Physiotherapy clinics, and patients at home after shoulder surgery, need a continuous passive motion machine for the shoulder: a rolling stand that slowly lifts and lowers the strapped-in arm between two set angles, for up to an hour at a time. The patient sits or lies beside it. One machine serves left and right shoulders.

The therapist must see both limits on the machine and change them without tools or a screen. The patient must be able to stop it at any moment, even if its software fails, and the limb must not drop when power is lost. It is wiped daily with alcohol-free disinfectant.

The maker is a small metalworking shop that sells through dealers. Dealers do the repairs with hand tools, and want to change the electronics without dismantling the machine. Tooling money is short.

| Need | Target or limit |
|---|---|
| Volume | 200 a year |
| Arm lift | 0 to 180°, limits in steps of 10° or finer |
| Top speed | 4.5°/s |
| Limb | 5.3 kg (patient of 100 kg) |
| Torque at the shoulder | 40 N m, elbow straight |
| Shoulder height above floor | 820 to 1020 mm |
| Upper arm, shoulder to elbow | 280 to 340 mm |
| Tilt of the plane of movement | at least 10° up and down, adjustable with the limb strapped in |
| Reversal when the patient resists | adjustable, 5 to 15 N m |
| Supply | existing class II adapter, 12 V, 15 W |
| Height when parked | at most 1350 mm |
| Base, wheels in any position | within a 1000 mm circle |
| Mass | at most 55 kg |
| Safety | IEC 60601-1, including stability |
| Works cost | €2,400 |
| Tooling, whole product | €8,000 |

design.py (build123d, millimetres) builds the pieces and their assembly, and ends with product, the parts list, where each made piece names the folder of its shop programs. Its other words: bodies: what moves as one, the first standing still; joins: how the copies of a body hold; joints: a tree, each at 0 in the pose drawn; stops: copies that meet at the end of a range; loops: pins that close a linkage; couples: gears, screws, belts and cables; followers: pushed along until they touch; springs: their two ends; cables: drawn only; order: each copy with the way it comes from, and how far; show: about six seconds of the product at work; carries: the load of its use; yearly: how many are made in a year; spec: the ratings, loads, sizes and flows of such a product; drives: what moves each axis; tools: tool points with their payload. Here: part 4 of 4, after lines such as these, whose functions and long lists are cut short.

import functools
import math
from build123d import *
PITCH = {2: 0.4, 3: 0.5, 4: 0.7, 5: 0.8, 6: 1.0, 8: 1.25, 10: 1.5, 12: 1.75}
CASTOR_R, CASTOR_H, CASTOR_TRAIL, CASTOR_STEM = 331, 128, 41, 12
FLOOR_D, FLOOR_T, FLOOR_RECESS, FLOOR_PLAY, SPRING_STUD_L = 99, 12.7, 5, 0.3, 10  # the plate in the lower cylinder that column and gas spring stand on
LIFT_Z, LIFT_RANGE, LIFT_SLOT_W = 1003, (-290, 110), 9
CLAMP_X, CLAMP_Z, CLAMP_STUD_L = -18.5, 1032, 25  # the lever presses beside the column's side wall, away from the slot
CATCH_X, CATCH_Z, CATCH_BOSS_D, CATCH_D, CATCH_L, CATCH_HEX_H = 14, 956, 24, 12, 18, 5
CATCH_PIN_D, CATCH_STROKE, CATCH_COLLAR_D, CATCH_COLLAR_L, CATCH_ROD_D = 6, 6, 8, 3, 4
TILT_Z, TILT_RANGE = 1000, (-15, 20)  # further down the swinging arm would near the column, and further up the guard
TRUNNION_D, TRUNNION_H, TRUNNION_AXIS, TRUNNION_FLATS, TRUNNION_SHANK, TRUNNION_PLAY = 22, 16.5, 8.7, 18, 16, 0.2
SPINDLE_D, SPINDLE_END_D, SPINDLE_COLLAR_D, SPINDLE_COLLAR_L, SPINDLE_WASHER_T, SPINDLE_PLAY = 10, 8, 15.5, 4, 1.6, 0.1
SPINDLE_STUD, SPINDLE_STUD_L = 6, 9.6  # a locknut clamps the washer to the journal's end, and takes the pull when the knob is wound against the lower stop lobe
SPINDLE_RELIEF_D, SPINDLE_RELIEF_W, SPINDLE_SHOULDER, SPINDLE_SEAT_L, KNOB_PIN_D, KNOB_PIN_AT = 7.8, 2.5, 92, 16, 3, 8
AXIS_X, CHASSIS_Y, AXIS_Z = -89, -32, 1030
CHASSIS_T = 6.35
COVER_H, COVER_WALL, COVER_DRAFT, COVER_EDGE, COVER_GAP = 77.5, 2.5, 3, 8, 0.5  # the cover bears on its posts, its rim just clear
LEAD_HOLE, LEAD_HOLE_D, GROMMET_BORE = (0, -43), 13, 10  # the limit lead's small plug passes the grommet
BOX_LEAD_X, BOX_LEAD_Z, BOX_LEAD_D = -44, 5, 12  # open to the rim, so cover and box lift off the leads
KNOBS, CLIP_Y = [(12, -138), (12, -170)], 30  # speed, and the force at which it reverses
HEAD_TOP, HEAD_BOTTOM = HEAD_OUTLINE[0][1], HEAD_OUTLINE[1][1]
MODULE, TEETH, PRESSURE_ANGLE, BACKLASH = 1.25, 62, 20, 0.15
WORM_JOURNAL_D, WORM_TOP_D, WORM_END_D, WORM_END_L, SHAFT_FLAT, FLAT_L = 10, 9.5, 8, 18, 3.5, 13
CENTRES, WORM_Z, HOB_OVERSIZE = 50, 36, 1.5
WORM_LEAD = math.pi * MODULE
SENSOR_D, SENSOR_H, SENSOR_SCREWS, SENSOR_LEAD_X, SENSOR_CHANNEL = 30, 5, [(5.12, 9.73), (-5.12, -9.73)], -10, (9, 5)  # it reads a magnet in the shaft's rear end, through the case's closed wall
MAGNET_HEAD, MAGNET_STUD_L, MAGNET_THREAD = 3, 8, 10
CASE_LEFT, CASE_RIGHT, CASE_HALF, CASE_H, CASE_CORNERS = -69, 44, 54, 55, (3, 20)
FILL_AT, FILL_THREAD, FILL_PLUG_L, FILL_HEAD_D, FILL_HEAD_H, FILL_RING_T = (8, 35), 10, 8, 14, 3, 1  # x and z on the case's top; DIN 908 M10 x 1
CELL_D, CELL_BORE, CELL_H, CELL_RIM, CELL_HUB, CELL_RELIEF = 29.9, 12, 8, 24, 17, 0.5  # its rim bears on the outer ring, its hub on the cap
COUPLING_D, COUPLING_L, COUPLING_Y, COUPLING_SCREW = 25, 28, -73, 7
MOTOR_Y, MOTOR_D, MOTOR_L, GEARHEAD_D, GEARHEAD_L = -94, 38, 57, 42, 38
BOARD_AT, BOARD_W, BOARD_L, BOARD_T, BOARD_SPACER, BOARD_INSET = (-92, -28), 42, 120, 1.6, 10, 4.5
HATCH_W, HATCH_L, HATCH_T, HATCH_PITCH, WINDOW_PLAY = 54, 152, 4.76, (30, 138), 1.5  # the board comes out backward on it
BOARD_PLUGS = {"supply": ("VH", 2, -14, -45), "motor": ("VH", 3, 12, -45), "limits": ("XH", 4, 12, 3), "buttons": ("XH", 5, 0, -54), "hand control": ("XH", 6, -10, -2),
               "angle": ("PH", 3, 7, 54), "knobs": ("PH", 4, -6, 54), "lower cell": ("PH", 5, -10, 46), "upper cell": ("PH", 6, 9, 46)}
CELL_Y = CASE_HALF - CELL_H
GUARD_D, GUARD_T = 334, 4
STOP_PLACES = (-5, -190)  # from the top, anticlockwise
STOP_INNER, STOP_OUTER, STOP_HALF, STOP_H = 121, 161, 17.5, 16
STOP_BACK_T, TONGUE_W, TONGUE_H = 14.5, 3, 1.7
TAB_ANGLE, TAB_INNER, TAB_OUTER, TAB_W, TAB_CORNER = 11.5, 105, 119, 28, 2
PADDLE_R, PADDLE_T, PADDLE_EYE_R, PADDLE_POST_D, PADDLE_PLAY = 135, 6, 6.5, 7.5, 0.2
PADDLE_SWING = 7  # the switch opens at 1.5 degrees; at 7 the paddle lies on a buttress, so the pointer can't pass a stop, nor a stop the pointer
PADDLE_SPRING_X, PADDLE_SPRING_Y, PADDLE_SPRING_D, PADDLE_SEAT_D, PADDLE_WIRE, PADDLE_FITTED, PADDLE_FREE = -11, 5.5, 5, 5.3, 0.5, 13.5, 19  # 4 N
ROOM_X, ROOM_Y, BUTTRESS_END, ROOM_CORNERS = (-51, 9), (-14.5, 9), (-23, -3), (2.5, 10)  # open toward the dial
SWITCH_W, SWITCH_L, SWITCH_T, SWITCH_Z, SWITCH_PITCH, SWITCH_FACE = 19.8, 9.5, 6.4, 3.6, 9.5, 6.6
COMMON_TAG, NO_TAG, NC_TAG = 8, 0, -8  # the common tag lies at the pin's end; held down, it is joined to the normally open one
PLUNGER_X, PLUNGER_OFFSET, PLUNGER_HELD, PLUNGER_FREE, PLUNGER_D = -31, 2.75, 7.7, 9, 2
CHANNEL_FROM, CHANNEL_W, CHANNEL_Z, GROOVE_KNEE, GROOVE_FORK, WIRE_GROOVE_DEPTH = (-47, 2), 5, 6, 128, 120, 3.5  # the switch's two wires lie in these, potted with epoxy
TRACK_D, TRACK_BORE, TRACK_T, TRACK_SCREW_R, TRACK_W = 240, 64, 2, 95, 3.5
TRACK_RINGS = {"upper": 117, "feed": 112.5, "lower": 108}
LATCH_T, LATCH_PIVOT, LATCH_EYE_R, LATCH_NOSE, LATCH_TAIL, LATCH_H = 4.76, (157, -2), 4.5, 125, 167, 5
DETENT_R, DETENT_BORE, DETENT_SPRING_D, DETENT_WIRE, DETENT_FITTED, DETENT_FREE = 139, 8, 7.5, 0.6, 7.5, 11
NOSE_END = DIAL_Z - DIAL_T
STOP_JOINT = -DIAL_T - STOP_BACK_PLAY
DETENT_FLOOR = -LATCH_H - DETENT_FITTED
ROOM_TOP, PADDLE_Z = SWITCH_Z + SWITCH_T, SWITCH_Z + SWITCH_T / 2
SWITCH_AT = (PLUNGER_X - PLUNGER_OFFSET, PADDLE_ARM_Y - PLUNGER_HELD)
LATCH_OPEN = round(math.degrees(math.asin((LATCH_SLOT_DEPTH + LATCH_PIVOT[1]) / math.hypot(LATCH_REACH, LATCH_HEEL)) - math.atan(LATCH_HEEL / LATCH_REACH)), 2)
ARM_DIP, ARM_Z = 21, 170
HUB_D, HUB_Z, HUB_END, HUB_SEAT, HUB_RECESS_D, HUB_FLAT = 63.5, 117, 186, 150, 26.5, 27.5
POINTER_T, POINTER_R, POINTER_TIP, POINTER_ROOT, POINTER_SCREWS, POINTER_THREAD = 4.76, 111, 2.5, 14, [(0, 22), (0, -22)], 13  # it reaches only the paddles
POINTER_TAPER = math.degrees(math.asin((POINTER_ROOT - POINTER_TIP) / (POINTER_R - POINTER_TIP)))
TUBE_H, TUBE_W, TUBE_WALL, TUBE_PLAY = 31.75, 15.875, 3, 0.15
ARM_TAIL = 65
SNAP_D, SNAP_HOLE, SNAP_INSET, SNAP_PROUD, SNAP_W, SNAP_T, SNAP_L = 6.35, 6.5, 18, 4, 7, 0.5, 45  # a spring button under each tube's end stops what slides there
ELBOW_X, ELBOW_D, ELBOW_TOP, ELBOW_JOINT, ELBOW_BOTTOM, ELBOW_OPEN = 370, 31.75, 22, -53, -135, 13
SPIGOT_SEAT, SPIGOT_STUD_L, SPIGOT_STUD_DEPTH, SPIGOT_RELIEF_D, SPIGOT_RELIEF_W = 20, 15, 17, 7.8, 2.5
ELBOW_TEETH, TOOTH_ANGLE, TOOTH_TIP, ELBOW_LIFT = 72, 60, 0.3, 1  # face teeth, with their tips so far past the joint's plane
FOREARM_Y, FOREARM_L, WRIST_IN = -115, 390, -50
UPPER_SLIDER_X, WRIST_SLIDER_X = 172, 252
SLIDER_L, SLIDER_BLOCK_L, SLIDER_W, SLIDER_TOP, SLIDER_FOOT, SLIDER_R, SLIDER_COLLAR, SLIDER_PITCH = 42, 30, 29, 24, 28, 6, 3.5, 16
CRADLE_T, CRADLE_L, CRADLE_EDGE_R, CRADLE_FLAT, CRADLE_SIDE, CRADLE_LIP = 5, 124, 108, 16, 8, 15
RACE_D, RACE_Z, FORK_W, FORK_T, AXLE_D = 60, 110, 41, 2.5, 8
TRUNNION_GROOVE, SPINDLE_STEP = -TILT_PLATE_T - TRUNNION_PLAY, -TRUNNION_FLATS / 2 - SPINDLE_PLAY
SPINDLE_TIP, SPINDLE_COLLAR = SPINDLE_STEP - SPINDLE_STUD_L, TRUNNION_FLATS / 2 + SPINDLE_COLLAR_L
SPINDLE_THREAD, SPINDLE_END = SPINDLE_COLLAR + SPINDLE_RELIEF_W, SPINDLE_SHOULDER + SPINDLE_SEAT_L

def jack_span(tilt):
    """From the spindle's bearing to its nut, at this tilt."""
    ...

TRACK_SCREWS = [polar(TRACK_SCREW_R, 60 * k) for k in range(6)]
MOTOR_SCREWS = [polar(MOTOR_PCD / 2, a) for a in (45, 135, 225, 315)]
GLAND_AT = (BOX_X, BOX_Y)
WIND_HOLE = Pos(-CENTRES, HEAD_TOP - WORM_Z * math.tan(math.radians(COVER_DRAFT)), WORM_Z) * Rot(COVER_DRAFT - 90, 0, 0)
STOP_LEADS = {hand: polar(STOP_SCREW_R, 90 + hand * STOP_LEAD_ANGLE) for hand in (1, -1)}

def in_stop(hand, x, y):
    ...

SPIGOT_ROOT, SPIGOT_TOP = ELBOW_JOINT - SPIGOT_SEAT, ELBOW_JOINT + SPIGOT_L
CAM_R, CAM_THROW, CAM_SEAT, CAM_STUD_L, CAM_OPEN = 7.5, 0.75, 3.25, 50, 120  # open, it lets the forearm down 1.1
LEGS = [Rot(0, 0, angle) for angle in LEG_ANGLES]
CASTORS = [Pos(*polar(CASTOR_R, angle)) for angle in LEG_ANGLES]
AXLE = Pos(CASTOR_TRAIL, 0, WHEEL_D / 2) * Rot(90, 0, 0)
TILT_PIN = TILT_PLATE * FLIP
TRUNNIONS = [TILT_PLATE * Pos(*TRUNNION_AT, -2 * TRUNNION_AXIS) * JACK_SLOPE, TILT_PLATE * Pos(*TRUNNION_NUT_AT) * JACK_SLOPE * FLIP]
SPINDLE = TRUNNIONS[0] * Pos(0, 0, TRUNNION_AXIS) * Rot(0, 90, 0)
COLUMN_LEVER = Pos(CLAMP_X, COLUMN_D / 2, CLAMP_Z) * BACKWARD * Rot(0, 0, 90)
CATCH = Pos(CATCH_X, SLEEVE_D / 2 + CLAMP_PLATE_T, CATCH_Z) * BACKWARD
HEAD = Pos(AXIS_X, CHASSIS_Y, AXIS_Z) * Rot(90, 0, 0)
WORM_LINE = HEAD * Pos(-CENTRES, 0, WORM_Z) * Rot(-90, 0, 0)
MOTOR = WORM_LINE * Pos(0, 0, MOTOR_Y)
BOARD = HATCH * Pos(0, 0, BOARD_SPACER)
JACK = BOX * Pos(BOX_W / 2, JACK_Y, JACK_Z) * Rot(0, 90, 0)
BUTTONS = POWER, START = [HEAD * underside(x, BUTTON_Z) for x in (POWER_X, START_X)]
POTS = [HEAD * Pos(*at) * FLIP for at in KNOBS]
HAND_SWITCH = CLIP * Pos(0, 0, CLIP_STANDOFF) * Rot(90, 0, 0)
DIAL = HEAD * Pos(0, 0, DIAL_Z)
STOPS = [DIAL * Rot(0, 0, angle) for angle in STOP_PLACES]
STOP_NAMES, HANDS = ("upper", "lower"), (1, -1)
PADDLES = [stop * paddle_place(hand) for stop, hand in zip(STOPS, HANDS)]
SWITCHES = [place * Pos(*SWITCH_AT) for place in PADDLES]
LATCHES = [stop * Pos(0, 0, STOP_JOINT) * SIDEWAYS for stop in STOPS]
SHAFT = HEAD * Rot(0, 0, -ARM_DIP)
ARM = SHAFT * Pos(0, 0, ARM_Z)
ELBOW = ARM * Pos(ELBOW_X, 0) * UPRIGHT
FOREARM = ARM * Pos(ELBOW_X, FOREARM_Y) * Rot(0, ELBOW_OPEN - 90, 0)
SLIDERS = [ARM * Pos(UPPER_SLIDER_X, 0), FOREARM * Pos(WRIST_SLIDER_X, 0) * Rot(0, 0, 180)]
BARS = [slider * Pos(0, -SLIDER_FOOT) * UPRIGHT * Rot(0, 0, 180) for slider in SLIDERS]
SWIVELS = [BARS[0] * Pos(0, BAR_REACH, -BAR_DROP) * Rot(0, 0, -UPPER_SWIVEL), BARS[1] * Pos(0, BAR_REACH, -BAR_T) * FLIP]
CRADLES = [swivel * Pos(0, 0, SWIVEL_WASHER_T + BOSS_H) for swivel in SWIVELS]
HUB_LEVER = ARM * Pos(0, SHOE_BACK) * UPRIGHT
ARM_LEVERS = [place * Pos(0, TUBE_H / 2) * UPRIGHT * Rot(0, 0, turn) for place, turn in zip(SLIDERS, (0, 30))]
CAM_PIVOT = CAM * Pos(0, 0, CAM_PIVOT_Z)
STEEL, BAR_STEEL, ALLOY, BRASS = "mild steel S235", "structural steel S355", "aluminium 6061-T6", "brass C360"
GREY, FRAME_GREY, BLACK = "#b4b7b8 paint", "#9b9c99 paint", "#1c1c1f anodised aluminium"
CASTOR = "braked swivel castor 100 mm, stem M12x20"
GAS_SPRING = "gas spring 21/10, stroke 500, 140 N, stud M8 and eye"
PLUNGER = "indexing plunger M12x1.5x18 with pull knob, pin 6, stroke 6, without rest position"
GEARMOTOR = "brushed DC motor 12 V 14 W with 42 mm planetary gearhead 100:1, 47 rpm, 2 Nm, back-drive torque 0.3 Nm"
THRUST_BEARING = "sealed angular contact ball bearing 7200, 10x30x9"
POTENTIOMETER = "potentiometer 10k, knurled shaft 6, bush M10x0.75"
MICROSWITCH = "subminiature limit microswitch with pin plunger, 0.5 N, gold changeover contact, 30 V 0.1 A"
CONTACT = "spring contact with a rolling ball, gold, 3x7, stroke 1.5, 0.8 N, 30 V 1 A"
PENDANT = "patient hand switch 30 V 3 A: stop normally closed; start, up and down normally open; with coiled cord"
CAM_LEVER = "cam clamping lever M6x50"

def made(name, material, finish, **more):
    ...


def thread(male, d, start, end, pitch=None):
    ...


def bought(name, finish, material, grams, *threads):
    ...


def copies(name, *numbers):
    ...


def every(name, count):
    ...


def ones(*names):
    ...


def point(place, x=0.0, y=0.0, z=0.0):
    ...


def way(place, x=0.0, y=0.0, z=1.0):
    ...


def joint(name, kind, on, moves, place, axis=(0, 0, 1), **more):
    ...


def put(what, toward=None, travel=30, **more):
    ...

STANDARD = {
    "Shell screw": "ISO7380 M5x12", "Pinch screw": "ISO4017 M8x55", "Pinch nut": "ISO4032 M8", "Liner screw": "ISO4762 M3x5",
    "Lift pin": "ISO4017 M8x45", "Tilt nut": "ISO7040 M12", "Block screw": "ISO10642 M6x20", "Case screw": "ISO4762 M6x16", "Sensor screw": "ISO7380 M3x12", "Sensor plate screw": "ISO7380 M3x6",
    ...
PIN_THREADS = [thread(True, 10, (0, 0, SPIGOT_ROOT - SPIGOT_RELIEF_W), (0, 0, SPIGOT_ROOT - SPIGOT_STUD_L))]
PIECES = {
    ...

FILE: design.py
    **made("Tilt nut washer", "stainless steel 304", "stainless steel"), **made("Stop latch", "stainless steel 304", "stainless steel"), **made("Output shaft", "steel C45", "steel"),
    **made("Shaft spacer", "stainless steel 303", "stainless steel"), **made("Motor bracket", STEEL, "zinc steel"), **made("Control board", "FR4", "green plastic"),
    **made("Head cover", "ABS", "#cbcbc8 plastic"), **made("Socket box", "PA12", "black plastic"), **made("Guard", "acrylic", "clear"),
    **made("Dial", ALLOY, "#a9a298 anodised aluminium"), **made("Scale", "acrylic", "#9cc5c9 plastic"),
    **made("Upper stop", "ABS", "#1d1f2b plastic"), **made("Lower stop", "ABS", "#1d1f2b plastic"), **made("Stop back", "ABS", "#1d1f2b plastic"),
    **made("Stop lid", "ABS", "#c3c6da plastic"), **made("Detent spring", "stainless steel 304", "stainless steel"),
    **made("Arm hub", ALLOY, "aluminium"), **made("Pointer", "stainless steel 304", "stainless steel"),
    **made("Arm tube", ALLOY, "aluminium"), **made("Forearm tube", ALLOY, "aluminium"), **made("Elbow sleeve", ALLOY, "aluminium"),
    **made("Elbow post", ALLOY, "aluminium", threads=[thread(False, 10, (0, 0, SPIGOT_ROOT), (0, 0, SPIGOT_ROOT - SPIGOT_STUD_DEPTH))]),
    **made("Elbow pin", "stainless steel 303", "stainless steel", threads=PIN_THREADS),
    **made("Slider", ALLOY, BLACK), **made("Upper bar", BAR_STEEL, "zinc steel"), **made("Wrist bar", BAR_STEEL, "zinc steel"),
    **made("Cradle boss", ALLOY, BLACK), **made("Swivel washer", "phosphor bronze", "bronze"), **made("Friction bush", "rubber NBR", "black rubber"),
    **made("Board hatch", ALLOY, "aluminium"), **made("Cradle", "ABS", "black plastic"), **made("Pad", "foam", "black foam"), **made("Strap", "fabric", "#26262c fabric"),

    **made("Tilt spindle", "stainless steel 303", "stainless steel", threads=[thread(True, SPINDLE_D, (0, 0, SPINDLE_THREAD), (0, 0, SPINDLE_SHOULDER)),
                                                                              thread(True, SPINDLE_STUD, (0, 0, SPINDLE_STEP - SPINDLE_WASHER_T), (0, 0, SPINDLE_TIP))]),
    **made("Spindle nut", BRASS, "brass", threads=[thread(False, SPINDLE_D, (-TRUNNION_FLATS / 2, 0, TRUNNION_AXIS), (TRUNNION_FLATS / 2, 0, TRUNNION_AXIS))]),
    **made("Spindle bearing", BRASS, "brass"), **made("Hub shoe", BRASS, "brass"), **made("Track board", "FR4", "green plastic"),
    **made("Stop paddle", "acetal (POM)", "#1c1a1e plastic"), **made("Paddle spring", "stainless steel 304", "stainless steel"),
    **{name: {"bought": size, **({"finish": "stainless steel"} if size.startswith("ISO7380") else {})} for name, size in STANDARD.items()},
    "Castor stem": bought(CASTOR, "zinc steel", "steel", 130, thread(True, CASTOR_STEM, (0, 0, CASTOR_H), (0, 0, CASTOR_H + 20))),
    "Castor fork": bought(CASTOR, "zinc steel", "steel", 380),
    "Castor pedal": bought(CASTOR, "#9a9a98 plastic", "PA6", 25),
    "Castor wheel": bought(CASTOR, "#bfc1c6 plastic", "PP", 60),
    "Castor tyre": bought(CASTOR, "#3b3a3a rubber", "rubber", 160),
    "Column cap": bought("ribbed tube plug 60x32", "black plastic", "LDPE", 10),
    "Gas spring rod": bought(GAS_SPRING, "chrome", "steel", 300, thread(True, 8, (0, 0, 0), (0, 0, -SPRING_STUD_L))),
    "Gas spring tube": bought(GAS_SPRING, "black paint", "steel", 380),
    "Column lever": bought("adjustable clamp lever M10x25, brass tip", "black plastic", "PA6-GF30", 73, thread(True, 10, (0, 0, 0), (0, 0, CLAMP_STUD_L))),
    "Catch body": bought(PLUNGER, "zinc steel", "steel", 18, thread(True, CATCH_D, (0, 0, 0), (0, 0, -CATCH_L), 1.5)),
    "Catch pin": bought(PLUNGER, "black plastic", "PA6-GF30", 15),
    "Disc spring": bought("disc spring DIN 2093 34x12.3x1.5", "blackened steel", "spring steel", 9),
    "Arm lever": bought("adjustable clamp lever M6x10, nylon tip", "black plastic", "PA6-GF30", 18, thread(True, 6, (0, 0, 0), (0, 0, 10))),
    "Hub lever": bought("adjustable clamp lever M6x10, hardened steel tip", "black plastic", "PA6-GF30", 18, thread(True, 6, (0, 0, 0), (0, 0, 10))),
    "Tilt knob": bought("star knob 63 with a steel hub, bore 8, cross hole 3", "black plastic", "PA6-GF30", 75),
    "Worm": bought("hardened and ground worm shaft DIN 3976, a 50, m 1.25, one start, journals 10, hexagon socket 5", "steel", "case-hardening steel 16MnCr5", 205),
    "Worm wheel": bought("throated CuSn12 worm wheel DIN 3976, a 50, m 1.25, 62 teeth, bore 20 with keyway", "bronze", "phosphor bronze", 700),
    "Worm bearing outer ring": bought(THRUST_BEARING, "steel", "bearing steel 100Cr6", 21),
    "Worm bearing inner ring": bought(THRUST_BEARING, "steel", "bearing steel 100Cr6", 10),
    "Angle sensor": bought("absolute magnetic angle sensor 30x5, 360 degrees, 5 V, analogue output", "black plastic", "PBT-GF30", 7,
                           *[thread(False, 3, (x, y, 0), (x, y, SENSOR_H)) for x, y in SENSOR_SCREWS]),
    "Sensor magnet": bought("position magnet in an aluminium screw M6x8", "aluminium", "aluminium", 2, thread(True, 6, (0, 0, 0), (0, 0, -MAGNET_STUD_L))),
    "Lip seal": bought("radial shaft lip seal 25x35x7 NBR", "black rubber", "rubber NBR", 5),
    "Worm seal": bought("radial shaft lip seal 15x30x7 NBR", "black rubber", "rubber NBR", 5),
    "Fill plug": bought("screw plug DIN 908 M10x1", "zinc steel", "steel", 7, thread(True, FILL_THREAD, (0, 0, 0), (0, 0, -FILL_PLUG_L), 1)),
    "Fill ring": bought("sealing ring DIN 7603 A 10x14x1", "copper", "copper", 0.6),
    "Load cell": bought("through-hole load cell 30x12x8, 2 kN, full bridge 1 kohm, 2 mV/V, 5 V", "stainless steel", "stainless steel 304", 30),
    "Winding plug": bought("rubber blanking plug 51", "#cbcbc8 rubber", "rubber", 6),
    "Key": bought("parallel key DIN 6885 A 6x6x28", "steel", "steel", 7.5),
    "Coupling": bought("flexible shaft coupling 25x28, bores 8, 4 Nm", "aluminium", "aluminium", 32,
                       *[thread(False, 4, (0, WORM_END_D / 2, z), (0, COUPLING_D / 2, z)) for z in (COUPLING_SCREW, -COUPLING_SCREW)]),
    "Gearmotor": bought(GEARMOTOR, "zinc steel", "steel", 540, *[thread(False, 4, (x, y, 0), (x, y, -8)) for x, y in MOTOR_SCREWS]),
    "Gearmotor shaft": bought(GEARMOTOR, "steel", "steel", 13),
    "Board spacer": bought("nylon spacer 3.2x6x10", "white plastic", "PA6", 0.2),
    "Potentiometer": bought(POTENTIOMETER, "zinc steel", "steel", 12, thread(True, 10, (0, 0, 0), (0, 0, 12), 0.75)),
    "Potentiometer shaft": bought(POTENTIOMETER, "aluminium", "aluminium", 2),
    **{name: bought("control knob 24 for a knurled 6 mm shaft", "black plastic", "ABS", 4) for name in ("Speed knob", "Force knob")},
    "Switch clip": {**bought("spring tool clip 22", "zinc steel", "spring steel", 5), "flexible": True},
    "Hand switch": bought(PENDANT, "light grey plastic", "ABS", 45),
    "Hand switch button": bought(PENDANT, "red plastic", "ABS", 1),
    "Hand switch key": bought(PENDANT, "dark grey plastic", "ABS", 0.2),
    "Cover post": bought("hexagon spacer M4x75, male and female", "aluminium", "aluminium", 11, thread(True, 4, (0, 0, 0), (0, 0, -6)),
                         thread(False, 4, (0, 0, COVER_H - COVER_WALL), (0, 0, COVER_H - COVER_WALL - 12))),
    "Power switch": bought("latching push switch 12 mm, 30 V 2 A", "black plastic", "PA6", 5, thread(True, 12, (0, 0, 0), (0, 0, -12), 0.75)),
    "Start button": bought("momentary push switch 12 mm, 30 V 2 A, normally open", "light grey plastic", "PA6", 5, thread(True, 12, (0, 0, 0), (0, 0, -12), 0.75)),
    "Power switch nut": bought("panel nut M12x0.75", "zinc steel", "brass", 1, thread(False, 12, (0, 0, 0), (0, 0, 2.5), 0.75)),
    "Grommet": bought("cable grommet 10x13", "black rubber", "rubber", 1),
    "Limit switch": bought(MICROSWITCH, "black plastic", "PBT-GF30", 1.6),
    "Switch plunger": bought(MICROSWITCH, "black plastic", "acetal (POM)", 0.02),
    "Contact barrel": bought(CONTACT, "gold", "brass", 0.35),
    "Contact ball": bought(CONTACT, "gold", "brass", 0.08),
    "Paddle washer": bought("large washer ISO 7093 M3", "stainless steel", "stainless steel 304", 0.35),
    "Hub washer": bought("large washer ISO 7093 M8", "zinc steel", "steel", 6),
    "Bush washer": bought("large washer ISO 7093 M8", "zinc steel", "steel", 6),
    "Hub plug": {**bought("ribbed hole plug 41", "light grey plastic", "LDPE", 3), "flexible": True},
    "Tube plug": bought("ribbed flat oval tube plug 32x16", "black plastic", "LDPE", 2),
    "Snap button": {**bought("V spring snap button clip 6.35", "stainless steel", "stainless spring steel 301", 4), "flexible": True},
    "Cam stud": bought(CAM_LEVER, "blackened steel", "steel", 18, thread(True, 6, (0, 0, -CAM_STUD_L), (0, 0, -CAM_STUD_L + 25))),
    "Cam seat": bought(CAM_LEVER, "blackened steel", "steel", 3),
    "Cam handle": bought(CAM_LEVER, "black paint", "aluminium", 16),
}

UP, DOWN, FRONT, BACK, LEFT, RIGHT = [0, 0, 1], [0, 0, -1], [0, -1, 0], [0, 1, 0], [-1, 0, 0], [1, 0, 0]
SIDES, KNOB_NAMES = ("upper", "wrist"), ("speed", "force")


def pointer_gap(swing):
    """Degrees from a stop's middle to the pointer whose flank has pushed the paddle's corner so far."""
    corner = Vector(TAB_W / 2 - TAB_CORNER, TAB_INNER + TAB_CORNER - PADDLE_R).rotate(Axis.Z, -swing) + Vector(0, PADDLE_R)
    return TAB_ANGLE + math.degrees(math.atan2(corner.X, corner.Y) + math.asin((POINTER_ROOT + TAB_CORNER) / corner.length)) - POINTER_TAPER


def knob_turn(tilt):
    return round(360 * (jack_span(tilt).length - jack_span(0).length) / PITCH[SPINDLE_D], 1)


# From overhead on a left shoulder, through the hanging arm, to overhead on a right one: the pointer stays on the arm's side, and the stop above it limits the lift.
SHOULDER_RANGE = [ARM_DIP - 272, ARM_DIP + 92]
POINTER_STOP, POINTER_TRIP = pointer_gap(PADDLE_SWING), pointer_gap(PADDLE_SWING / 2)
STOP_TRAVEL = 360 - STOP_PLACES[0] + STOP_PLACES[1] - 2 * STOP_HALF
STOP_RANGES = [[round(POINTER_STOP - ARM_DIP - 90 - STOP_PLACES[0], 2), STOP_TRAVEL], [-STOP_TRAVEL, round(-POINTER_STOP - ARM_DIP - 90 - STOP_PLACES[1], 2)]]
SLIDER_IN = round(HUB_D / 2 - 0.25 + SLIDER_L / 2 - UPPER_SLIDER_X, 2)
SLIDER_OUT = round(ELBOW_X - ELBOW_D / 2 - SLIDER_L / 2 - UPPER_SLIDER_X, 2)
# For the right shoulder the snap buttons are pressed, the arm goes into the hub turned over, the elbow swings round, and both sliders are put on turned about.
ARM_OUT = round(ARM_TAIL - SNAP_INSET - SNAP_D / 2 - math.sqrt((HUB_D / 2 - 0.25) ** 2 - (TUBE_H / 2 + TUBE_PLAY) ** 2), 2)
WRIST_OUT = round(FOREARM_L - SNAP_INSET - SNAP_D / 2 - SLIDER_L / 2 - WRIST_SLIDER_X, 2)
ELBOW_RANGE, LOOSE, LEVER_OFF, COLUMN_LEVER_OFF = [-15, 205], 90, 10 * 360, 13 * 360
FULL_LIFT = {"upper stop": 25, "lower stop": -10}  # the stops' holes for 0 to 180 degrees on a left shoulder
LATCHES_OPEN = {f"{name} latch": LATCH_OPEN for name in STOP_NAMES}

BODIES = {
    "base": ones("Hub tube", "Column"),
    **{f"castor {k}": [f"Castor fork-{k}", f"Castor pedal-{k}"] for k in range(1, 6)},
    **{f"wheel {k}": [f"Castor wheel-{k}", f"Castor tyre-{k}"] for k in range(1, 6)},
    "carriage": ones("Sleeve", "Clamp plate", "Catch boss", "Catch body", "Lift pin", "Gas spring tube", "Tilt plate", "Tilt pin", "Tilt nut washer", "Disc spring", "Tilt nut")
    + every("Tilt washer", 2) + every("Liner", 2) + every("Liner screw", 2),
    "column lever": ones("Column lever"),
    "catch": ones("Catch pin"),
    "jack bearing": ones("Spindle bearing", "Trunnion clip"),
    "jack nut": ["Spindle nut-1", "Trunnion clip-2"],
    "tilt knob": ones("Tilt spindle", "Spindle washer", "Spindle locknut", "Tilt knob", "Knob pin"),
    "head": ones("Chassis", "Tilt block", "Gear case", "Gear lid", "Lip seal", "Angle sensor", "Sensor plate", "Gearmotor", "Motor bracket", "Board hatch", "Control board", "Socket box",
                 "Supply jack", "Jack nut", "Cable gland", "Switch clip", "Clip screw", "Hand switch", "Hand switch button", "Head cover", "Power switch", "Start button",
                 "Guard", "Grommet", "Dial", "Scale", "Track board", "Lid O-ring", "Fill ring", "Fill plug", "Winding plug")
    + [c for name in ("Main bearing outer ring", "Worm bearing outer ring", "Worm cap", "Bracket washer", "Bracket screw", "Sensor screw", "Sensor plate screw", "Potentiometer", "Potentiometer nut",
                      "Power switch nut", "Worm seal", "Load cell") for c in every(name, 2)]
    + [c for name in ("Block screw", "Case screw", "Lid screw", "Motor screw", "Hatch screw", "Board spacer", "Board screw", "Box screw", "Dial screw") for c in every(name, 4)]
    + every("Cap screw", 8) + every("Cover post", 3) + every("Guard screw", 3) + every("Hand switch key", 3) + every("Track screw", len(TRACK_SCREWS)),
    **{f"{name} knob": [f"Potentiometer shaft-{k}", f"{name.title()} knob-1"] for k, name in enumerate(KNOB_NAMES, 1)},
    "worm": ones("Worm", "Coupling", "Gearmotor shaft") + every("Worm bearing inner ring", 2) + every("Coupling screw", 2),
    "hub": ones("Output shaft", "Worm wheel", "Sensor magnet", "Shaft spacer", "Arm hub", "Pointer", "Hub washer", "Hub screw", "Hub plug", "Hub shoe")
    + every("Key", 2) + every("Main bearing inner ring", 2) + every("Pointer screw", 2),
    **{f"{name} stop": [f"{name.title()} stop-1"]
       + [f"{piece}-{k}" for piece in ("Stop back", "Stop lid", "Limit switch", "Detent spring", "Latch pin", "Paddle spring", "Paddle washer", "Paddle screw")]
       + [c for piece in ("Stop screw", "Switch screw", "Contact barrel", "Contact ball") for c in copies(piece, 2 * k - 1, 2 * k)] for k, name in enumerate(STOP_NAMES, 1)},
    **{f"{name} paddle": [f"Stop paddle-{k}"] for k, name in enumerate(STOP_NAMES, 1)},
    **{f"{name} latch": [f"Stop latch-{k}"] for k, name in enumerate(STOP_NAMES, 1)},
    **{f"{name} plunger": [f"Switch plunger-{k}"] for k, name in enumerate(STOP_NAMES, 1)},
    "hub lever": ones("Hub lever"),
    **{f"{name} lever": [f"Arm lever-{k}"] for k, name in enumerate(SIDES, 1)},
    "upper arm": ones("Arm tube", "Elbow sleeve", "Cam seat", "Tube plug", "Snap button"),
    "forearm": ones("Forearm tube", "Elbow post", "Elbow pin", "Cam stud", "Slide stop screw") + ["Tube plug-2", "Snap button-2"],
    "cam handle": ones("Cam handle"),
    **{f"{name} slider": [f"Slider-{k}", f"{name.title()} bar-1", f"Swivel washer-{k}", f"Friction bush-{k}"] + copies("Bar screw", 2 * k - 1, 2 * k) for k, name in enumerate(SIDES, 1)},
    **{f"{name} cradle": [f"{piece}-{k}" for piece in ("Cradle", "Cradle boss", "Bush washer", "Swivel nut", "Pad", "Strap")] + copies("Cradle screw", 2 * k - 1, 2 * k)
       for k, name in enumerate(SIDES, 1)},
}

# Screws, castor stems, lift pin, the catch's body, elbow pin and the tilt spindle's locknut go in with thread locker; screws that touch ABS or acrylic have a nylon patch instead.
JOINS = [
    *[[plate, "Hub tube-1", "weld"] for plate in every("Hub plate", 2)],  # MIG; the arm's two seams are TIG
    *[[f"Leg-{k}", other, "weld"] for k in range(1, 6) for other in ("Hub tube-1", f"Foot-{k}", f"Shell post-{k}")],
    ["Lower cylinder-1", "Hub plate-1", "weld"], ["Floor plate-1", "Lower cylinder-1", "weld"],
    ["Clamp plate-1", "Sleeve-1", "weld"], ["Catch boss-1", "Sleeve-1", "weld"], ["Tilt plate-1", "Sleeve-1", "weld"],
    ["Tilt pin-1", "Tilt plate-1", "weld"],  # a plug weld from behind, dressed flush; the shoulder has no bead
    ["Arm tube-1", "Elbow sleeve-1", "weld"], ["Forearm tube-1", "Elbow post-1", "weld"],
    # The bearings sit on k6 seats, and the seals' rubber rims, the knobs' knurls and the tilt knob's pin are oversize; all are drawn at their nominal sizes
    ["Column cap-1", "Column-1", "press"], ["Tube plug-1", "Arm tube-1", "press"], ["Tube plug-2", "Forearm tube-1", "press"], ["Hub plug-1", "Arm hub-1", "press"],
    *[[seal, "Gear case-1", "press"] for seal in every("Worm seal", 2)], ["Knob pin-1", "Tilt spindle-1", "press"], ["Winding plug-1", "Head cover-1", "snap"],
    *[[f"Contact barrel-{k}", f"Stop back-{(k + 1) // 2}", "glue"] for k in range(1, 5)],  # potted with their wires; their springs press the flanges home
    ["Lip seal-1", "Gear lid-1", "press"], ["Snap button-1", "Arm tube-1", "snap"], ["Snap button-2", "Forearm tube-1", "snap"],
    *[[f"Main bearing inner ring-{k}", "Output shaft-1", "press"] for k in (1, 2)], *[[f"Worm bearing inner ring-{k}", "Worm-1", "press"] for k in (1, 2)],
    ["Speed knob-1", "Potentiometer shaft-1", "press"], ["Force knob-1", "Potentiometer shaft-2", "press"], ["Hand switch-1", "Switch clip-1", "clamp"], ["Scale-1", "Dial-1", "glue"],
    ["Stop lid-1", "Upper stop-1", "glue"], ["Stop lid-2", "Lower stop-1", "glue"],
    *[[f"Pad-{k}", f"Cradle-{k}", "glue"] for k in (1, 2)],
    *[[f"Strap-{k}", f"Cradle-{k}", "sew"] for k in (1, 2)],  # a strap is sewn to itself round one slot
]

JOINTS = [
    *[joint(f"castor {k}", "hinge", "base", f"castor {k}", place * Pos(0, 0, RACE_Z)) for k, place in enumerate(CASTORS, 1)],
    *[joint(f"wheel {k}", "hinge", f"castor {k}", f"wheel {k}", place * AXLE) for k, place in enumerate(CASTORS, 1)],
    joint("height", "slide", "base", "carriage", Pos(0, 0, LIFT_Z), range=list(LIFT_RANGE), after={"column lever": LOOSE, "catch": CATCH_STROKE}, holds_by=ones("Column lever", "Column")),
    joint("column lever", "screw", "carriage", "column lever", COLUMN_LEVER, pitch=PITCH[10], range=[0, COLUMN_LEVER_OFF], comes_out=True),
    joint("catch", "slide", "carriage", "catch", CATCH, range=[0, CATCH_STROKE]),
    joint("tilt", "hinge", "carriage", "head", TILT_PIN, range=list(TILT_RANGE), holds_by=ones("Tilt spindle", "Spindle nut")),
    joint("jack swivel", "hinge", "head", "jack bearing", TRUNNIONS[0]),
    joint("tilt knob", "hinge", "jack bearing", "tilt knob", SPINDLE, (0, 0, -1), range=[knob_turn(end) for end in TILT_RANGE]),
    joint("jack stroke", "slide", "jack bearing", "jack nut", TRUNNIONS[1] * Pos(0, 0, TRUNNION_AXIS), (1, 0, 0)),
    # The two stops bar the pointer's way, and are set round it for the movement and the side in hand.
    joint("shoulder", "hinge", "head", "hub", HEAD * Pos(0, 0, WORM_Z), range=SHOULDER_RANGE, after={**LATCHES_OPEN, **FULL_LIFT}),
    joint("worm", "hinge", "head", "worm", WORM_LINE),
    *[joint(name, "hinge", "head", f"{name} knob", POTS[k], range=[-150, 150], holds_by=[f"Potentiometer shaft-{k + 1}", f"Potentiometer-{k + 1}"]) for k, name in enumerate(KNOB_NAMES)],
    *[joint(f"{name} stop", "hinge", "head", f"{name} stop", DIAL, range=STOP_RANGES[k], after={f"{name} latch": LATCH_OPEN}, holds_by=[f"Stop latch-{k + 1}", "Dial-1"])
      for k, name in enumerate(STOP_NAMES)],
    *[joint(f"{name} latch", "hinge", f"{name} stop", f"{name} latch", LATCHES[k] * Pos(*LATCH_PIVOT), range=[0, LATCH_OPEN]) for k, name in enumerate(STOP_NAMES)],
    *[joint(f"{name} paddle", "hinge", f"{name} stop", f"{name} paddle", PADDLES[k], (0, 0, -1), range=[0, PADDLE_SWING]) for k, name in enumerate(STOP_NAMES)],
    *[joint(f"{name} limit", "slide", f"{name} stop", f"{name} plunger", SWITCHES[k] * Pos(PLUNGER_OFFSET, SWITCH_FACE), (0, 1, 0), range=[0, round(PLUNGER_FREE - PLUNGER_HELD, 1)])
      for k, name in enumerate(STOP_NAMES)],
    *[joint(f"{name} lever", "screw", on, f"{name} lever", place, pitch=PITCH[6], range=[0, LEVER_OFF], comes_out=True)
      for name, on, place in zip(("hub", *SIDES), ("hub", "upper slider", "wrist slider"), (HUB_LEVER, *ARM_LEVERS))],
    joint("arm length", "slide", "hub", "upper arm", ARM, (1, 0, 0), range=[SLIDER_IN, ARM_OUT], after={"hub lever": LOOSE}, holds_by=ones("Hub shoe", "Arm tube")),
    joint("upper slide", "slide", "upper arm", "upper slider", SLIDERS[0], (1, 0, 0), range=[SLIDER_IN, SLIDER_OUT], after={"upper lever": LOOSE, "cam": CAM_OPEN}, holds_by=ones("Arm lever", "Arm tube")),
    joint("elbow", "turn-slide", "upper arm", "forearm", ELBOW * Pos(0, 0, ELBOW_JOINT), range={"slide": [-ELBOW_LIFT, 0], "turn": ELBOW_RANGE},
          after={"cam": CAM_OPEN, "elbow.slide": -ELBOW_LIFT}, holds_by=ones("Elbow post", "Elbow sleeve")),
    joint("cam", "hinge", "forearm", "cam handle", CAM_PIVOT, (0, -1, 0), range=[0, CAM_OPEN], holds_by=ones("Cam handle", "Cam seat")),
    joint("forearm length", "slide", "forearm", "wrist slider", SLIDERS[1], (-1, 0, 0), range=[WRIST_IN, WRIST_OUT], after={"wrist lever": LOOSE}, holds_by=["Arm lever-2", "Forearm tube-1"]),
    # The cradles follow the limb; each locknut squeezes its bush by a tenth, which is drawn unsqueezed
    *[joint(f"{name} swivel", "hinge", f"{name} slider", f"{name} cradle", SWIVELS[k], holds_by=[f"Friction bush-{k + 1}", f"Bush washer-{k + 1}"]) for k, name in enumerate(SIDES)],
]

END_STOPS = [
    *[{"joint": "height", "at": end, "between": ones("Lift pin", "Column")} for end in LIFT_RANGE],
    *[{"joint": "catch", "at": end, "between": ones("Catch pin", "Catch body")} for end in (0, CATCH_STROKE)],
    *[{"joint": "tilt", "at": end, "between": ones("Chassis", "Tilt plate")} for end in TILT_RANGE],
    {"joint": "upper stop", "at": STOP_RANGES[0][0], "between": ones("Stop paddle", "Pointer")},
    {"joint": "upper stop", "at": STOP_TRAVEL, "between": ones("Upper stop", "Lower stop")},
    {"joint": "lower stop", "at": -STOP_TRAVEL, "between": ones("Lower stop", "Upper stop")},
    {"joint": "lower stop", "at": STOP_RANGES[1][1], "between": ["Stop paddle-2", "Pointer-1"]},
    *[{"joint": f"{name} paddle", "at": end, "between": [f"Stop paddle-{k}", other]} for k, name in enumerate(STOP_NAMES, 1)
      for end, other in ((0, f"Limit switch-{k}"), (PADDLE_SWING, f"{name.title()} stop-1"))],
    *[{"joint": f"{name} latch", "at": end, "between": [f"Stop latch-{k}", other]} for k, name in enumerate(STOP_NAMES, 1) for end, other in ((0, "Dial-1"), (LATCH_OPEN, f"Stop back-{k}"))],
    {"joint": "arm length", "at": ARM_OUT, "between": ones("Snap button", "Arm hub")},
    {"joint": "forearm length", "at": WRIST_OUT, "between": ["Slider-2", "Snap button-2"]},
    {"joint": "arm length", "at": SLIDER_IN, "between": ones("Slider", "Arm hub")},
    {"joint": "upper slide", "at": SLIDER_IN, "between": ones("Slider", "Arm hub")},
    {"joint": "upper slide", "at": SLIDER_OUT, "between": ones("Slider", "Elbow sleeve")},
    {"joint": "forearm length", "at": WRIST_IN, "between": ["Slider-2", "Slide stop screw-1"]},
]


def lead(d, finish, *stations):
    """A cable through (body, place, x, y, z) stations."""
    spots = [Vector(point(*s[1:])) for s in stations]
    ways = [((spots[min(k + 1, len(spots) - 1)] - p).normalized() if k < len(spots) - 1 else Vector()) + ((p - spots[k - 1]).normalized() if k else Vector()) for k, p in enumerate(spots)]
    return {"d": d, "finish": finish, "through": [[s[0], list(p), [round(v, 4) for v in w.normalized()]] for s, p, w in zip(stations, spots, ways)]}


def inside(*spots):
    return [("head", HEAD, *spot) for spot in spots]


def socket(name, shift=0.0):
    x, y = BOARD_PLUGS[name][2:]
    return [("head", BOARD, x + shift, y, z) for z in (20, 10, BOARD_T)]


def box_way(x, z):
    return inside(*[(BOX_LEAD_X + x, HEAD_BOTTOM + y, BOX_LEAD_Z + z) for y in (-7, 0, 10)])


def limit_wire(k, ring, terminal, side):
    """One of a stop's two fixed wires: from the switch, under the lid, through rim and back, and along the groove to its contact."""
    name, hand = STOP_NAMES[k], HANDS[k]
    stop, hole, floor = (f"{name} stop", STOPS[k]), STOP_LEADS[hand], STOP_JOINT - STOP_BACK_T + WIRE_GROOVE_DEPTH / 2
    tag, aside, x = SWITCH_FACE - SWITCH_L - 3, 0.6 * side, hole[0] + 0.6 * side * hand
    room = [(SWITCH_AT[0] + terminal, SWITCH_AT[1] + tag, PADDLE_Z), (SWITCH_AT[0] + terminal - 5, ROOM_Y[0] + 1.6, PADDLE_Z + aside), (-44.5, ROOM_Y[0] + 1.6, PADDLE_Z + aside),
            (CHANNEL_FROM[0] - 0.5, -8, PADDLE_Z + aside), (*CHANNEL_FROM, 8 + aside)]
    return lead(1, "black plastic", *[(*stop, *in_stop(hand, a, b), z) for a, b, z in room], (*stop, x, hole[1] - 4, 9.5), (*stop, x, hole[1], 5), (*stop, x, hole[1], floor + 4),
                (*stop, x, hole[1] - 4, floor), (*stop, x, GROOVE_KNEE + 3, floor), (*stop, x / 2, (GROOVE_KNEE + GROOVE_FORK) / 2 - aside, floor),
                *([(*stop, -1.5 * hand, GROOVE_FORK - 2, floor)] if ring != "upper" else []), (*stop, 0, TRACK_RINGS[ring], floor + 0.3))


COIL_R, COIL_TURNS, COIL_PITCH = 12, 21, 4.3
COIL_Z = -CHASSIS_T - HATCH_T - 20
COIL = [(BOARD_AT[0] + COIL_R * math.sin(a * math.pi / 3), -92 - COIL_PITCH * a / 6, COIL_Z - COIL_R * math.cos(a * math.pi / 3)) for a in range(COIL_TURNS * 6 + 1)]
SERVICE_LOOP = [(BOARD_AT[0] + BOARD_PLUGS["limits"][2], y, z) for y, z in ((-6, 69), (3, 65), (7, 56), (3, 47), (-6, 43), (-15, 40), (-22, 33))]
CELL_LEAD_Y = CELL_Y + CELL_H / 2
MOTOR_END = MOTOR_Y - GEARHEAD_L - MOTOR_L - 3
# Supply rails
#   12 V, 1.25 A: from the outside mains adapter (class II), by the jack (J1) and the power switch (J9) to fuse F1 and diode D1
#   motor rail, 12 V: from that through the stop button of the patient's hand switch (J2, normally closed), diode D2 and the shunt R7 to the bridge U3, which limits at 2 A
#   5 V, 40 mA: from the regulator U1, for the controller U2, the amplifiers U4 and U5, the gates U6 and U7, the load cells, the angle sensor, the limit switches and the knobs
# Stop: relay K1 holds itself through the stop button. A press, a loss of power or the controller drops it; it then parts the gearmotor from the bridge and brakes it through R11.
# Hand switch: J2, five cores. Its start key, or the button under the head (J9, two cores), starts the strokes. Its up and down keys pull K1 in too, and move the arm at 2 degrees
#   a second only while they are held: so the patient backs off after a stop, and the therapist goes to the start angle. Without power the worm is wound by hand.
# Gearmotor, 1.6 A: bridge U3, J3, two cores. The controller trims its pulses to the adapter's 1.25 A, so under 40 N m it slows to 3.5 degrees a second.
# Limit switches, 5 V and 1 mA: J4, one fixed lead of four cores to the track board, and from its rings to each stop's contacts. A switch that is held closed lets its gate pass
#   the bridge's pulses for that way; a tripped paddle, a broken core or a lifted contact bars that way without software, and U2 reverses. If the arm goes 1 degree past the angle
#   at which it last turned there, U2 drops K1.
# Reverse on load: the two load cells (J5 and J10, four cores each, in parallel with opposite signs) give the torque at the output through U5, 32 mV for each N m: either way,
#   standing or moving, and whatever the worm's friction. Before a start U2 weighs the resting limb, and expects that weight times the sine of the arm's angle (J8, three cores);
#   it learns nothing while it moves. From the first degree of the first stroke, up or down, it reverses when the torque is more or less than that by the force knob's setting
#   (3 to 20 N m). Within 20 degrees of plumb a limb can't be weighed: there only the up and down keys work, on the last weight. If the motor's current (U4) belies the cells, it drops K1.
# Speed and force knobs: J6, three cores each.
# The cover's two buttons and the box's jack have plugs of their own, which are reached through the hatch, so cover and box lift off singly.
# Every lead is long enough to be plugged with the hatch drawn out; the limit lead has a service loop for this over the board.
CABLES = [
    *[lead(1.6, colour, ("head", JACK, 0, 1.5 * s, -13), ("head", JACK, 0, 1.5 * s, -20), *inside((BOX_LEAD_X + 7 + s, HEAD_BOTTOM - 16 + 1.5 * s, 9.5)), *box_way(1.8 + 1.2 * s, 1.6 - 1.2 * s),
           *inside((-56, -168, 8 + s), (-90, -142, 12 + 2 * s), (-109, -114, 28 + 2 * s), (-108, -86, 42 + 2 * s)), *socket("supply", -2 * s))
      for colour, s in (("red plastic", 1), ("black plastic", -1))],
    *[lead(1.6, "red plastic", ("head", POWER, 3 * s, 0, -20), ("head", POWER, 3 * s, 0, -30), *inside((2, -154 + 2 * s, 56), (-45, -146 + 2 * s, 66), (-82, -126 + 2 * s, 62), (-89 + s, -98, 54)),
           *socket("buttons", 3.75 + 1.25 * s)) for s in (1, -1)],
    *[lead(1.6, "grey plastic", ("head", START, 3 * s, 0, -20), ("head", START, 3 * s, 0, -30), *inside((-102 + s, -140, 50), (-107 + s, -108, 54), (-101 + s, -88, 48)),
           *socket("buttons", -3.75 + 1.25 * s)) for s in (1, -1)],
    *[lead(1.6, colour, ("head", MOTOR, x, 0, MOTOR_END - MOTOR_Y), *inside(*route, (-76, -118, 60 + x / 6), (-77, -96, 64 + x / 6), (-79, -78, 48)), *socket("motor", x * 0.3))
      for colour, x, route in (("red plastic", -13, [(-70, -192, 38), (-77, -180, 41)]), ("black plastic", 13, [(-42, -193, 42), (-62, -192, 50), (-76, -176, 52)]))],
    *[lead(2.5, "grey plastic", ("head", POTS[k], 0, 14, -4), *inside((KNOBS[k][0] - 10, KNOBS[k][1] - 16, 5), (-24, KNOBS[k][1] - 14, 6), (-60, -140 - 14 * k, 6 + 6 * k), (-86, -126, 20 + 4 * k),
           (-88, -95, 40 + 4 * k), (-95, -40, 50 + 4 * k), (-98 + 3 * k, 16, 42)), *socket("knobs", 3 * k - 1.5)) for k in (0, 1)],
    lead(2.5, "grey plastic", *inside(*[(SENSOR_LEAD_X, y, SENSOR_H / 2) for y in (11, 30, CASE_HALF)], (-18, 62, 4), (-44, 60.5, 8), (-72, 59, 18), (-80, 42, 40)), *socket("angle")),
    lead(4, "black rubber", ("head", HAND_SWITCH, 0, 0, -62), *inside((BOARD_AT[0], -78, COIL_Z), *COIL, (-74, -192, -50), (-52, -214, -56),
         *[(*GLAND_AT, z) for z in (-42, -31, -20, -4, 3)], (-45, -219, 11)), *box_way(-2.5, -1), *inside((-60, -176, 5), (-96, -150, 8), (-112, -116, 18), (-112, -88, 46), (-106, -48, 48)),
         *socket("hand control")),
    *[lead(2, "grey plastic", *inside(*[(x, way * CELL_LEAD_Y, WORM_Z) for x in (-CENTRES - CELL_D / 2, CASE_LEFT - 3)], *route), *socket(f"{name} cell"))
      for name, way, route in (("upper", 1, [(-78, 49, 41), (-82, 44, 50), (-84, 33, 55), (-84, 22, 48)]), ("lower", -1, [(-82, -44, 42), (-92, -18, 44), (-101, 8, 40)]))],
    lead(3, "grey plastic", *inside(*[(*LEAD_HOLE, z) for z in (NOSE_END - TRACK_T, COVER_H + GUARD_T + 3, COVER_H - 1)], (-8, -45, 69), (-40, -46, 71), (-66, -42, 70), (-79, -26, 69),
         *SERVICE_LOOP), *socket("limits")),
    *[limit_wire(k, ring, terminal, side) for k, name in enumerate(STOP_NAMES) for ring, terminal, side in (("feed", COMMON_TAG, 1), (name, NO_TAG, -1))],
]


def stop_steps(k, name):
    n = k + 1
    return [
        {"group": f"{name} stop", "steps": [put(f"{name.title()} stop-1"), put(f"Paddle spring-{n}", way(PADDLES[k], 0, -1, 0), 40),
                                            put([f"Limit switch-{n}", f"Switch plunger-{n}"], BACK), put(copies("Switch screw", 2 * n - 1, 2 * n), BACK),
                                            put(f"Stop paddle-{n}", BACK), put(f"Paddle washer-{n}", BACK), put(f"Paddle screw-{n}", BACK), put(f"Stop lid-{n}", FRONT)]},
        put(f"@{name} stop", FRONT),
        {"group": f"{name} latch", "steps": [put(f"Stop latch-{n}"), put(f"Latch pin-{n}", way(LATCHES[k]))]},
        {"group": f"{name} back", "steps": [put(f"Stop back-{n}"), *[put([f"Contact barrel-{c}", f"Contact ball-{c}"], FRONT) for c in (2 * n - 1, 2 * n)],
                                            put(f"Detent spring-{n}", FRONT), put(f"@{name} latch", FRONT)]},
        put(f"@{name} back", BACK), put(copies("Stop screw", 2 * n - 1, 2 * n), FRONT, 40),
    ]


def support_steps(k, name):
    n, up, down, out = k + 1, way(SWIVELS[k]), way(SWIVELS[k], z=-1), way(BARS[k], z=-1)
    return [
        {"group": f"{name} cradle", "steps": [put(f"Cradle boss-{n}"), put(f"Cradle-{n}", up), put(copies("Cradle screw", 2 * n - 1, 2 * n), up), put(f"Pad-{n}", up, 50),
                                              put(f"Strap-{n}", in_place="threaded")]},
        {"group": f"{name} support", "steps": [put(f"Slider-{n}"), put(f"{name.title()} bar-1", out), put(copies("Bar screw", 2 * n - 1, 2 * n), out), put(f"Swivel washer-{n}", up),
                                               put(f"@{name} cradle", up, 40), put(f"Friction bush-{n}", down), put(f"Bush washer-{n}", down), put(f"Swivel nut-{n}", down)]},
    ]


FRAME_STEPS = [
    put("Hub tube-1"), put("Hub plate-1", DOWN), put("Hub plate-2", UP),
    *[put(f"Leg-{k}", way(place, 1, 0, 0)) for k, place in enumerate(LEGS, 1)], put(every("Foot", 5), DOWN, 60), put(every("Shell post", 5), UP),
    put("Lower cylinder-1", DOWN), put("Floor plate-1", DOWN),
    *[put([f"Castor {part}-{k}" for part in ("stem", "fork", "pedal", "wheel", "tyre")], DOWN) for k in range(1, 6)],
    put(ones("Gas spring rod", "Gas spring tube"), UP, 310), put("Column-1", UP, 1000),
    *[step for k in (1, 2) for step in ({"group": f"pinch {k}", "steps": [put(f"Pinch screw-{k}"), put(f"Pinch nut-{k}", BACK, 50)]}, put(f"@pinch {k}", FRONT, 50))],
    put("Base shell-1", UP, 1070), put(every("Shell screw", 5), UP),
]
CARRIAGE_STEPS = [
    {"group": "pivot", "steps": [put("Tilt plate-1"), put("Tilt pin-1", LEFT)]},
    {"group": "carriage", "steps": [put("Sleeve-1"), put("Clamp plate-1", BACK), put("Catch boss-1", BACK), put("@pivot", LEFT), put("Liner-1", DOWN), put("Liner-2", UP), put(every("Liner screw", 2), BACK)]},
    put("@carriage", UP, 280), put("Lift pin-1", BACK, 50), put("Column lever-1", BACK), put(ones("Catch body", "Catch pin"), BACK), put("Column cap-1", UP),
    {"group": "jack", "steps": [put("Tilt spindle-1"), put("Spindle nut-1", way(SPINDLE), 85), put("Spindle bearing-1", way(SPINDLE, z=-1)), put("Spindle washer-1", way(SPINDLE, z=-1)),
                                put("Spindle locknut-1", way(SPINDLE, z=-1)), put("Tilt knob-1", way(SPINDLE)), put("Knob pin-1", way(SPINDLE, 1, 0, 0))]},
    put("@jack", LEFT), put("Trunnion clip-2", way(TRUNNIONS[1], -1, 0, 0), 20),
]

GEAR_STEPS = [
    {"group": "shaft", "steps": [put("Output shaft-1"), put("Sensor magnet-1", BACK), put("Key-1", way(SHAFT, 1, 0, 0)), put("Worm wheel-1", BACK, 55),
                                 put(ones("Main bearing inner ring", "Main bearing outer ring"), BACK), put(["Main bearing inner ring-2", "Main bearing outer ring-2"], FRONT, 90)]},
    {"group": "lid", "steps": [put("Gear lid-1"), put("Lip seal-1", BACK, 40), put("Lid O-ring-1", BACK)]},
    {"group": "gear", "steps": [
        put("Gear case-1"), put("@shaft", FRONT, 55),
        put("Worm-1", UP, 135, lead=round(WORM_LEAD, 4), at=point(WORM_LINE)),
        put("Worm seal-1", UP, 40), put("Worm seal-2", DOWN, 50),
        put(ones("Worm bearing inner ring", "Worm bearing outer ring"), UP), put(["Worm bearing inner ring-2", "Worm bearing outer ring-2"], DOWN, 40),
        put("Load cell-1", UP), put("Load cell-2", DOWN), put("Worm cap-1", UP), put("Worm cap-2", DOWN), put(copies("Cap screw", 1, 2, 3, 4), UP), put(copies("Cap screw", 5, 6, 7, 8), DOWN),
        put("@lid", FRONT, 100), put(every("Lid screw", 4), FRONT), put("Shaft spacer-1", FRONT, 80), put("Key-2", way(SHAFT, 1, 0, 0)),
        put("Fill ring-1", UP), put("Fill plug-1", UP), put("Coupling-1", DOWN), put("Coupling screw-1", FRONT)]},
]
HEAD_STEPS = [
    {"group": "motor", "steps": [put("Motor bracket-1"), put(ones("Gearmotor", "Gearmotor shaft"), DOWN), put(every("Motor screw", 4), UP)]},
    {"group": "hatch", "steps": [put("Board hatch-1"), put(every("Board spacer", 4), FRONT), put("Control board-1", FRONT), put(every("Board screw", 4), FRONT),
                                 put("Switch clip-1", BACK), put("Clip screw-1", BACK, 40)]},
    {"group": "box", "steps": [put("Socket box-1"), put("Supply jack-1", RIGHT), put("Jack nut-1", path=[[-14, 0, 0], [0, 45, 0]])]},
    {"group": "cover", "steps": [put("Head cover-1"), put("Winding plug-1", way(HEAD * WIND_HOLE)), put(ones("Power switch", "Start button"), way(POWER)),
                                 put(every("Power switch nut", 2), path=[[22 * v for v in way(POWER, z=-1)], [0, 60, 0]])]},
    {"group": "dial", "steps": [put("Dial-1"), put("Scale-1", FRONT), put("Track board-1", BACK), put(every("Track screw", len(TRACK_SCREWS)), BACK),
                                *stop_steps(0, "upper"), *stop_steps(1, "lower")]},
    {"group": "hub", "steps": [put("Arm hub-1"), put("Pointer-1", BACK), put(every("Pointer screw", 2), BACK)]},
    {"group": "sensor", "steps": [put("Sensor plate-1"), put("Angle sensor-1", FRONT), put(every("Sensor screw", 2), BACK)]},
    {"group": "head", "steps": [
        put("Chassis-1"), put("Tilt block-1", BACK), put(every("Block screw", 4), FRONT),
        put("@gear", FRONT), put(every("Case screw", 4), BACK), put("@sensor", BACK), put(every("Sensor plate screw", 2), BACK),
        put("@motor", path=[[0, 0, -16], [0, -70, 0]]), put(every("Bracket washer", 2), FRONT, 60), put(every("Bracket screw", 2), FRONT, 60), put("Coupling screw-2", FRONT),
        *[put([f"Potentiometer-{k}", f"Potentiometer shaft-{k}"], FRONT, 40) for k in (1, 2)], put(every("Potentiometer nut", 2), BACK), put(ones("Speed knob", "Force knob"), BACK),
        put("@box", FRONT), put(every("Box screw", 4), BACK), put("Cable gland-1", BACK),
        put(every("Cover post", 3), FRONT, 80), put("@cover", FRONT, 160), put("Guard-1", FRONT, 80), put(every("Guard screw", 3), FRONT), put("Grommet-1", FRONT),
        put("@dial", FRONT, 70), put(every("Dial screw", 4), FRONT),
        put("@hub", FRONT, 40), put("Hub washer-1", FRONT, 40), put("Hub screw-1", FRONT, 60), put("Hub shoe-1", FRONT), put("Hub plug-1", FRONT),
        put("@hatch", BACK, 40), put(every("Hatch screw", 4), BACK)]},
    put("Tilt washer-1", LEFT, 50), put("@head", LEFT, 160), put("Tilt washer-2", LEFT), put("Tilt nut washer-1", LEFT), put("Disc spring-1", LEFT), put("Tilt nut-1", LEFT),
    put("Trunnion clip-1", way(TRUNNIONS[0], -1, 0, 0), 20), put(ones("Hand switch", "Hand switch button") + every("Hand switch key", 3), UP, 80),
]
ARM_STEPS = [
    *support_steps(0, "upper"), *support_steps(1, "wrist"),
    {"group": "forearm", "steps": [put("Elbow post-1"), put("Forearm tube-1", way(FOREARM, 1, 0, 0)), put("Slide stop screw-1", way(FOREARM, z=-1)),
                                   put("Elbow pin-1", way(ELBOW), 40), put("@wrist support", way(FOREARM, 1, 0, 0), 170), put("Arm lever-2", way(ARM_LEVERS[1])),
                                   put("Snap button-2", way(FOREARM, 1, 0, 0), 70), put("Tube plug-2", way(FOREARM, 1, 0, 0))]},
    {"group": "arm", "steps": [put("Elbow sleeve-1"), put("Arm tube-1", way(ARM, -1, 0, 0)), put("@upper support", way(ARM, -1, 0, 0), 270), put("Arm lever-1", way(ELBOW)),
                               put("@forearm", way(ELBOW, z=-1), 50), put(ones("Cam stud", "Cam seat", "Cam handle"), way(ELBOW), 60)]},
    put("@arm", way(ARM, 1, 0, 0), 110), put("Hub lever-1", way(ELBOW)), put("Snap button-1", way(ARM, -1, 0, 0), 70), put("Tube plug-1", way(ARM, -1, 0, 0)),
]

product = {
    "name": "Shoulder continuous passive motion machine",
    "yearly": 200,
    "pieces": PIECES,
    "bodies": BODIES,
    "joins": JOINS,
    "joints": JOINTS,
    "stops": END_STOPS,
    "loops": [{"between": ["jack nut", "carriage"], "at": point(TRUNNIONS[1]), "axis": way(TRUNNIONS[1])}],
    "couples": [{"follows": "worm", "drive": "shoulder", "ratio": TEETH, "between": ones("Worm", "Worm wheel")},
                {"follows": "jack stroke", "drive": "tilt knob", "ratio": PITCH[SPINDLE_D] / 360, "between": ones("Spindle nut", "Tilt spindle")}],
    "followers": [follower for k, name in enumerate(STOP_NAMES, 1) for follower in (
        {"joint": f"{name} paddle", "between": [f"Stop paddle-{k}", "Pointer-1"], "toward": -1}, {"joint": f"{name} limit", "between": [f"Switch plunger-{k}", f"Stop paddle-{k}"], "toward": 1})],
    "springs": [spring for k, name in enumerate(STOP_NAMES) for spring in (
        {"copy": f"Detent spring-{k + 1}", "from": [f"{name} stop", point(LATCHES[k], DETENT_R, DETENT_FLOOR)], "to": [f"{name} latch", point(LATCHES[k], DETENT_R, -LATCH_H)]},
        {"copy": f"Paddle spring-{k + 1}", "from": [f"{name} stop", point(PADDLES[k], PADDLE_SPRING_X, PADDLE_SPRING_Y + PADDLE_FITTED)],
         "to": [f"{name} paddle", point(PADDLES[k], PADDLE_SPRING_X, PADDLE_SPRING_Y)]})],
    # 2 N m at the gearmotor (2.6 at the bridge's current limit), less 0.06 for the worm's seals, x 62 x 0.34 for the worm at a friction of 0.1; 47 rpm / 62 = 4.5 degrees a second
    # It has no brake: the worm locks itself above a friction of 0.052, and the gearhead's drag holds what is left of 40 N m down to 0.03.
    "drives": [{"joint": "shoulder", "by": ones("Gearmotor", "Gearmotor shaft"), "rated": 41, "peak": 54, "speed": 4.5}],
    "tools": [{"on": "Cradle-2", "at": point(CRADLES[1], 0, 0, CRADLE_T), "payload_kg": 5.3}],
    "carries": [{"on": every("Cradle", 2), "newtons": 52}],  # the arm of a patient of 100 kg
    "cables": CABLES,
    "order": FRAME_STEPS + CARRIAGE_STEPS + GEAR_STEPS + HEAD_STEPS + ARM_STEPS,
    "show": [
        {"move": {"column lever": LOOSE, "catch": CATCH_STROKE, "hub lever": LOOSE, "wrist lever": LOOSE, "cam": CAM_OPEN, **LATCHES_OPEN}, "seconds": 0.4},
        {"move": {"elbow.slide": -ELBOW_LIFT}, "seconds": 0.1},
        {"move": {"height": LIFT_RANGE[1], "arm length": -40, "forearm length": 40, "elbow.turn": -3 * 360 / ELBOW_TEETH, "tilt knob": knob_turn(TILT_RANGE[1]), **FULL_LIFT}, "seconds": 0.9},
        {"move": {"height": 0, "tilt knob": 0, "elbow.slide": 0}, "seconds": 0.6},
        {"move": {"column lever": 0, "catch": 0, "hub lever": 0, "wrist lever": 0, "cam": 0, "upper latch": 0, "lower latch": 0}, "seconds": 0.4},
        {"move": {"shoulder": ARM_DIP + 90 + STOP_PLACES[0] + FULL_LIFT["upper stop"] - round(POINTER_TRIP, 1)}, "seconds": 1.4},
        {"move": {"shoulder": ARM_DIP + 90 + STOP_PLACES[1] + FULL_LIFT["lower stop"] + round(POINTER_TRIP, 1)}, "seconds": 1.8},
        {"move": {"shoulder": 0}, "seconds": 0.7},
    ],
    "spec": {"grams": 47000, "size": [None, None, AXIS_Z + GUARD_D / 2], "volts": 12, "watts": 15, "loads": [{"joint": "shoulder", "newton_metres": 40}, {"joint": "tilt", "newton_metres": 38}]},
}
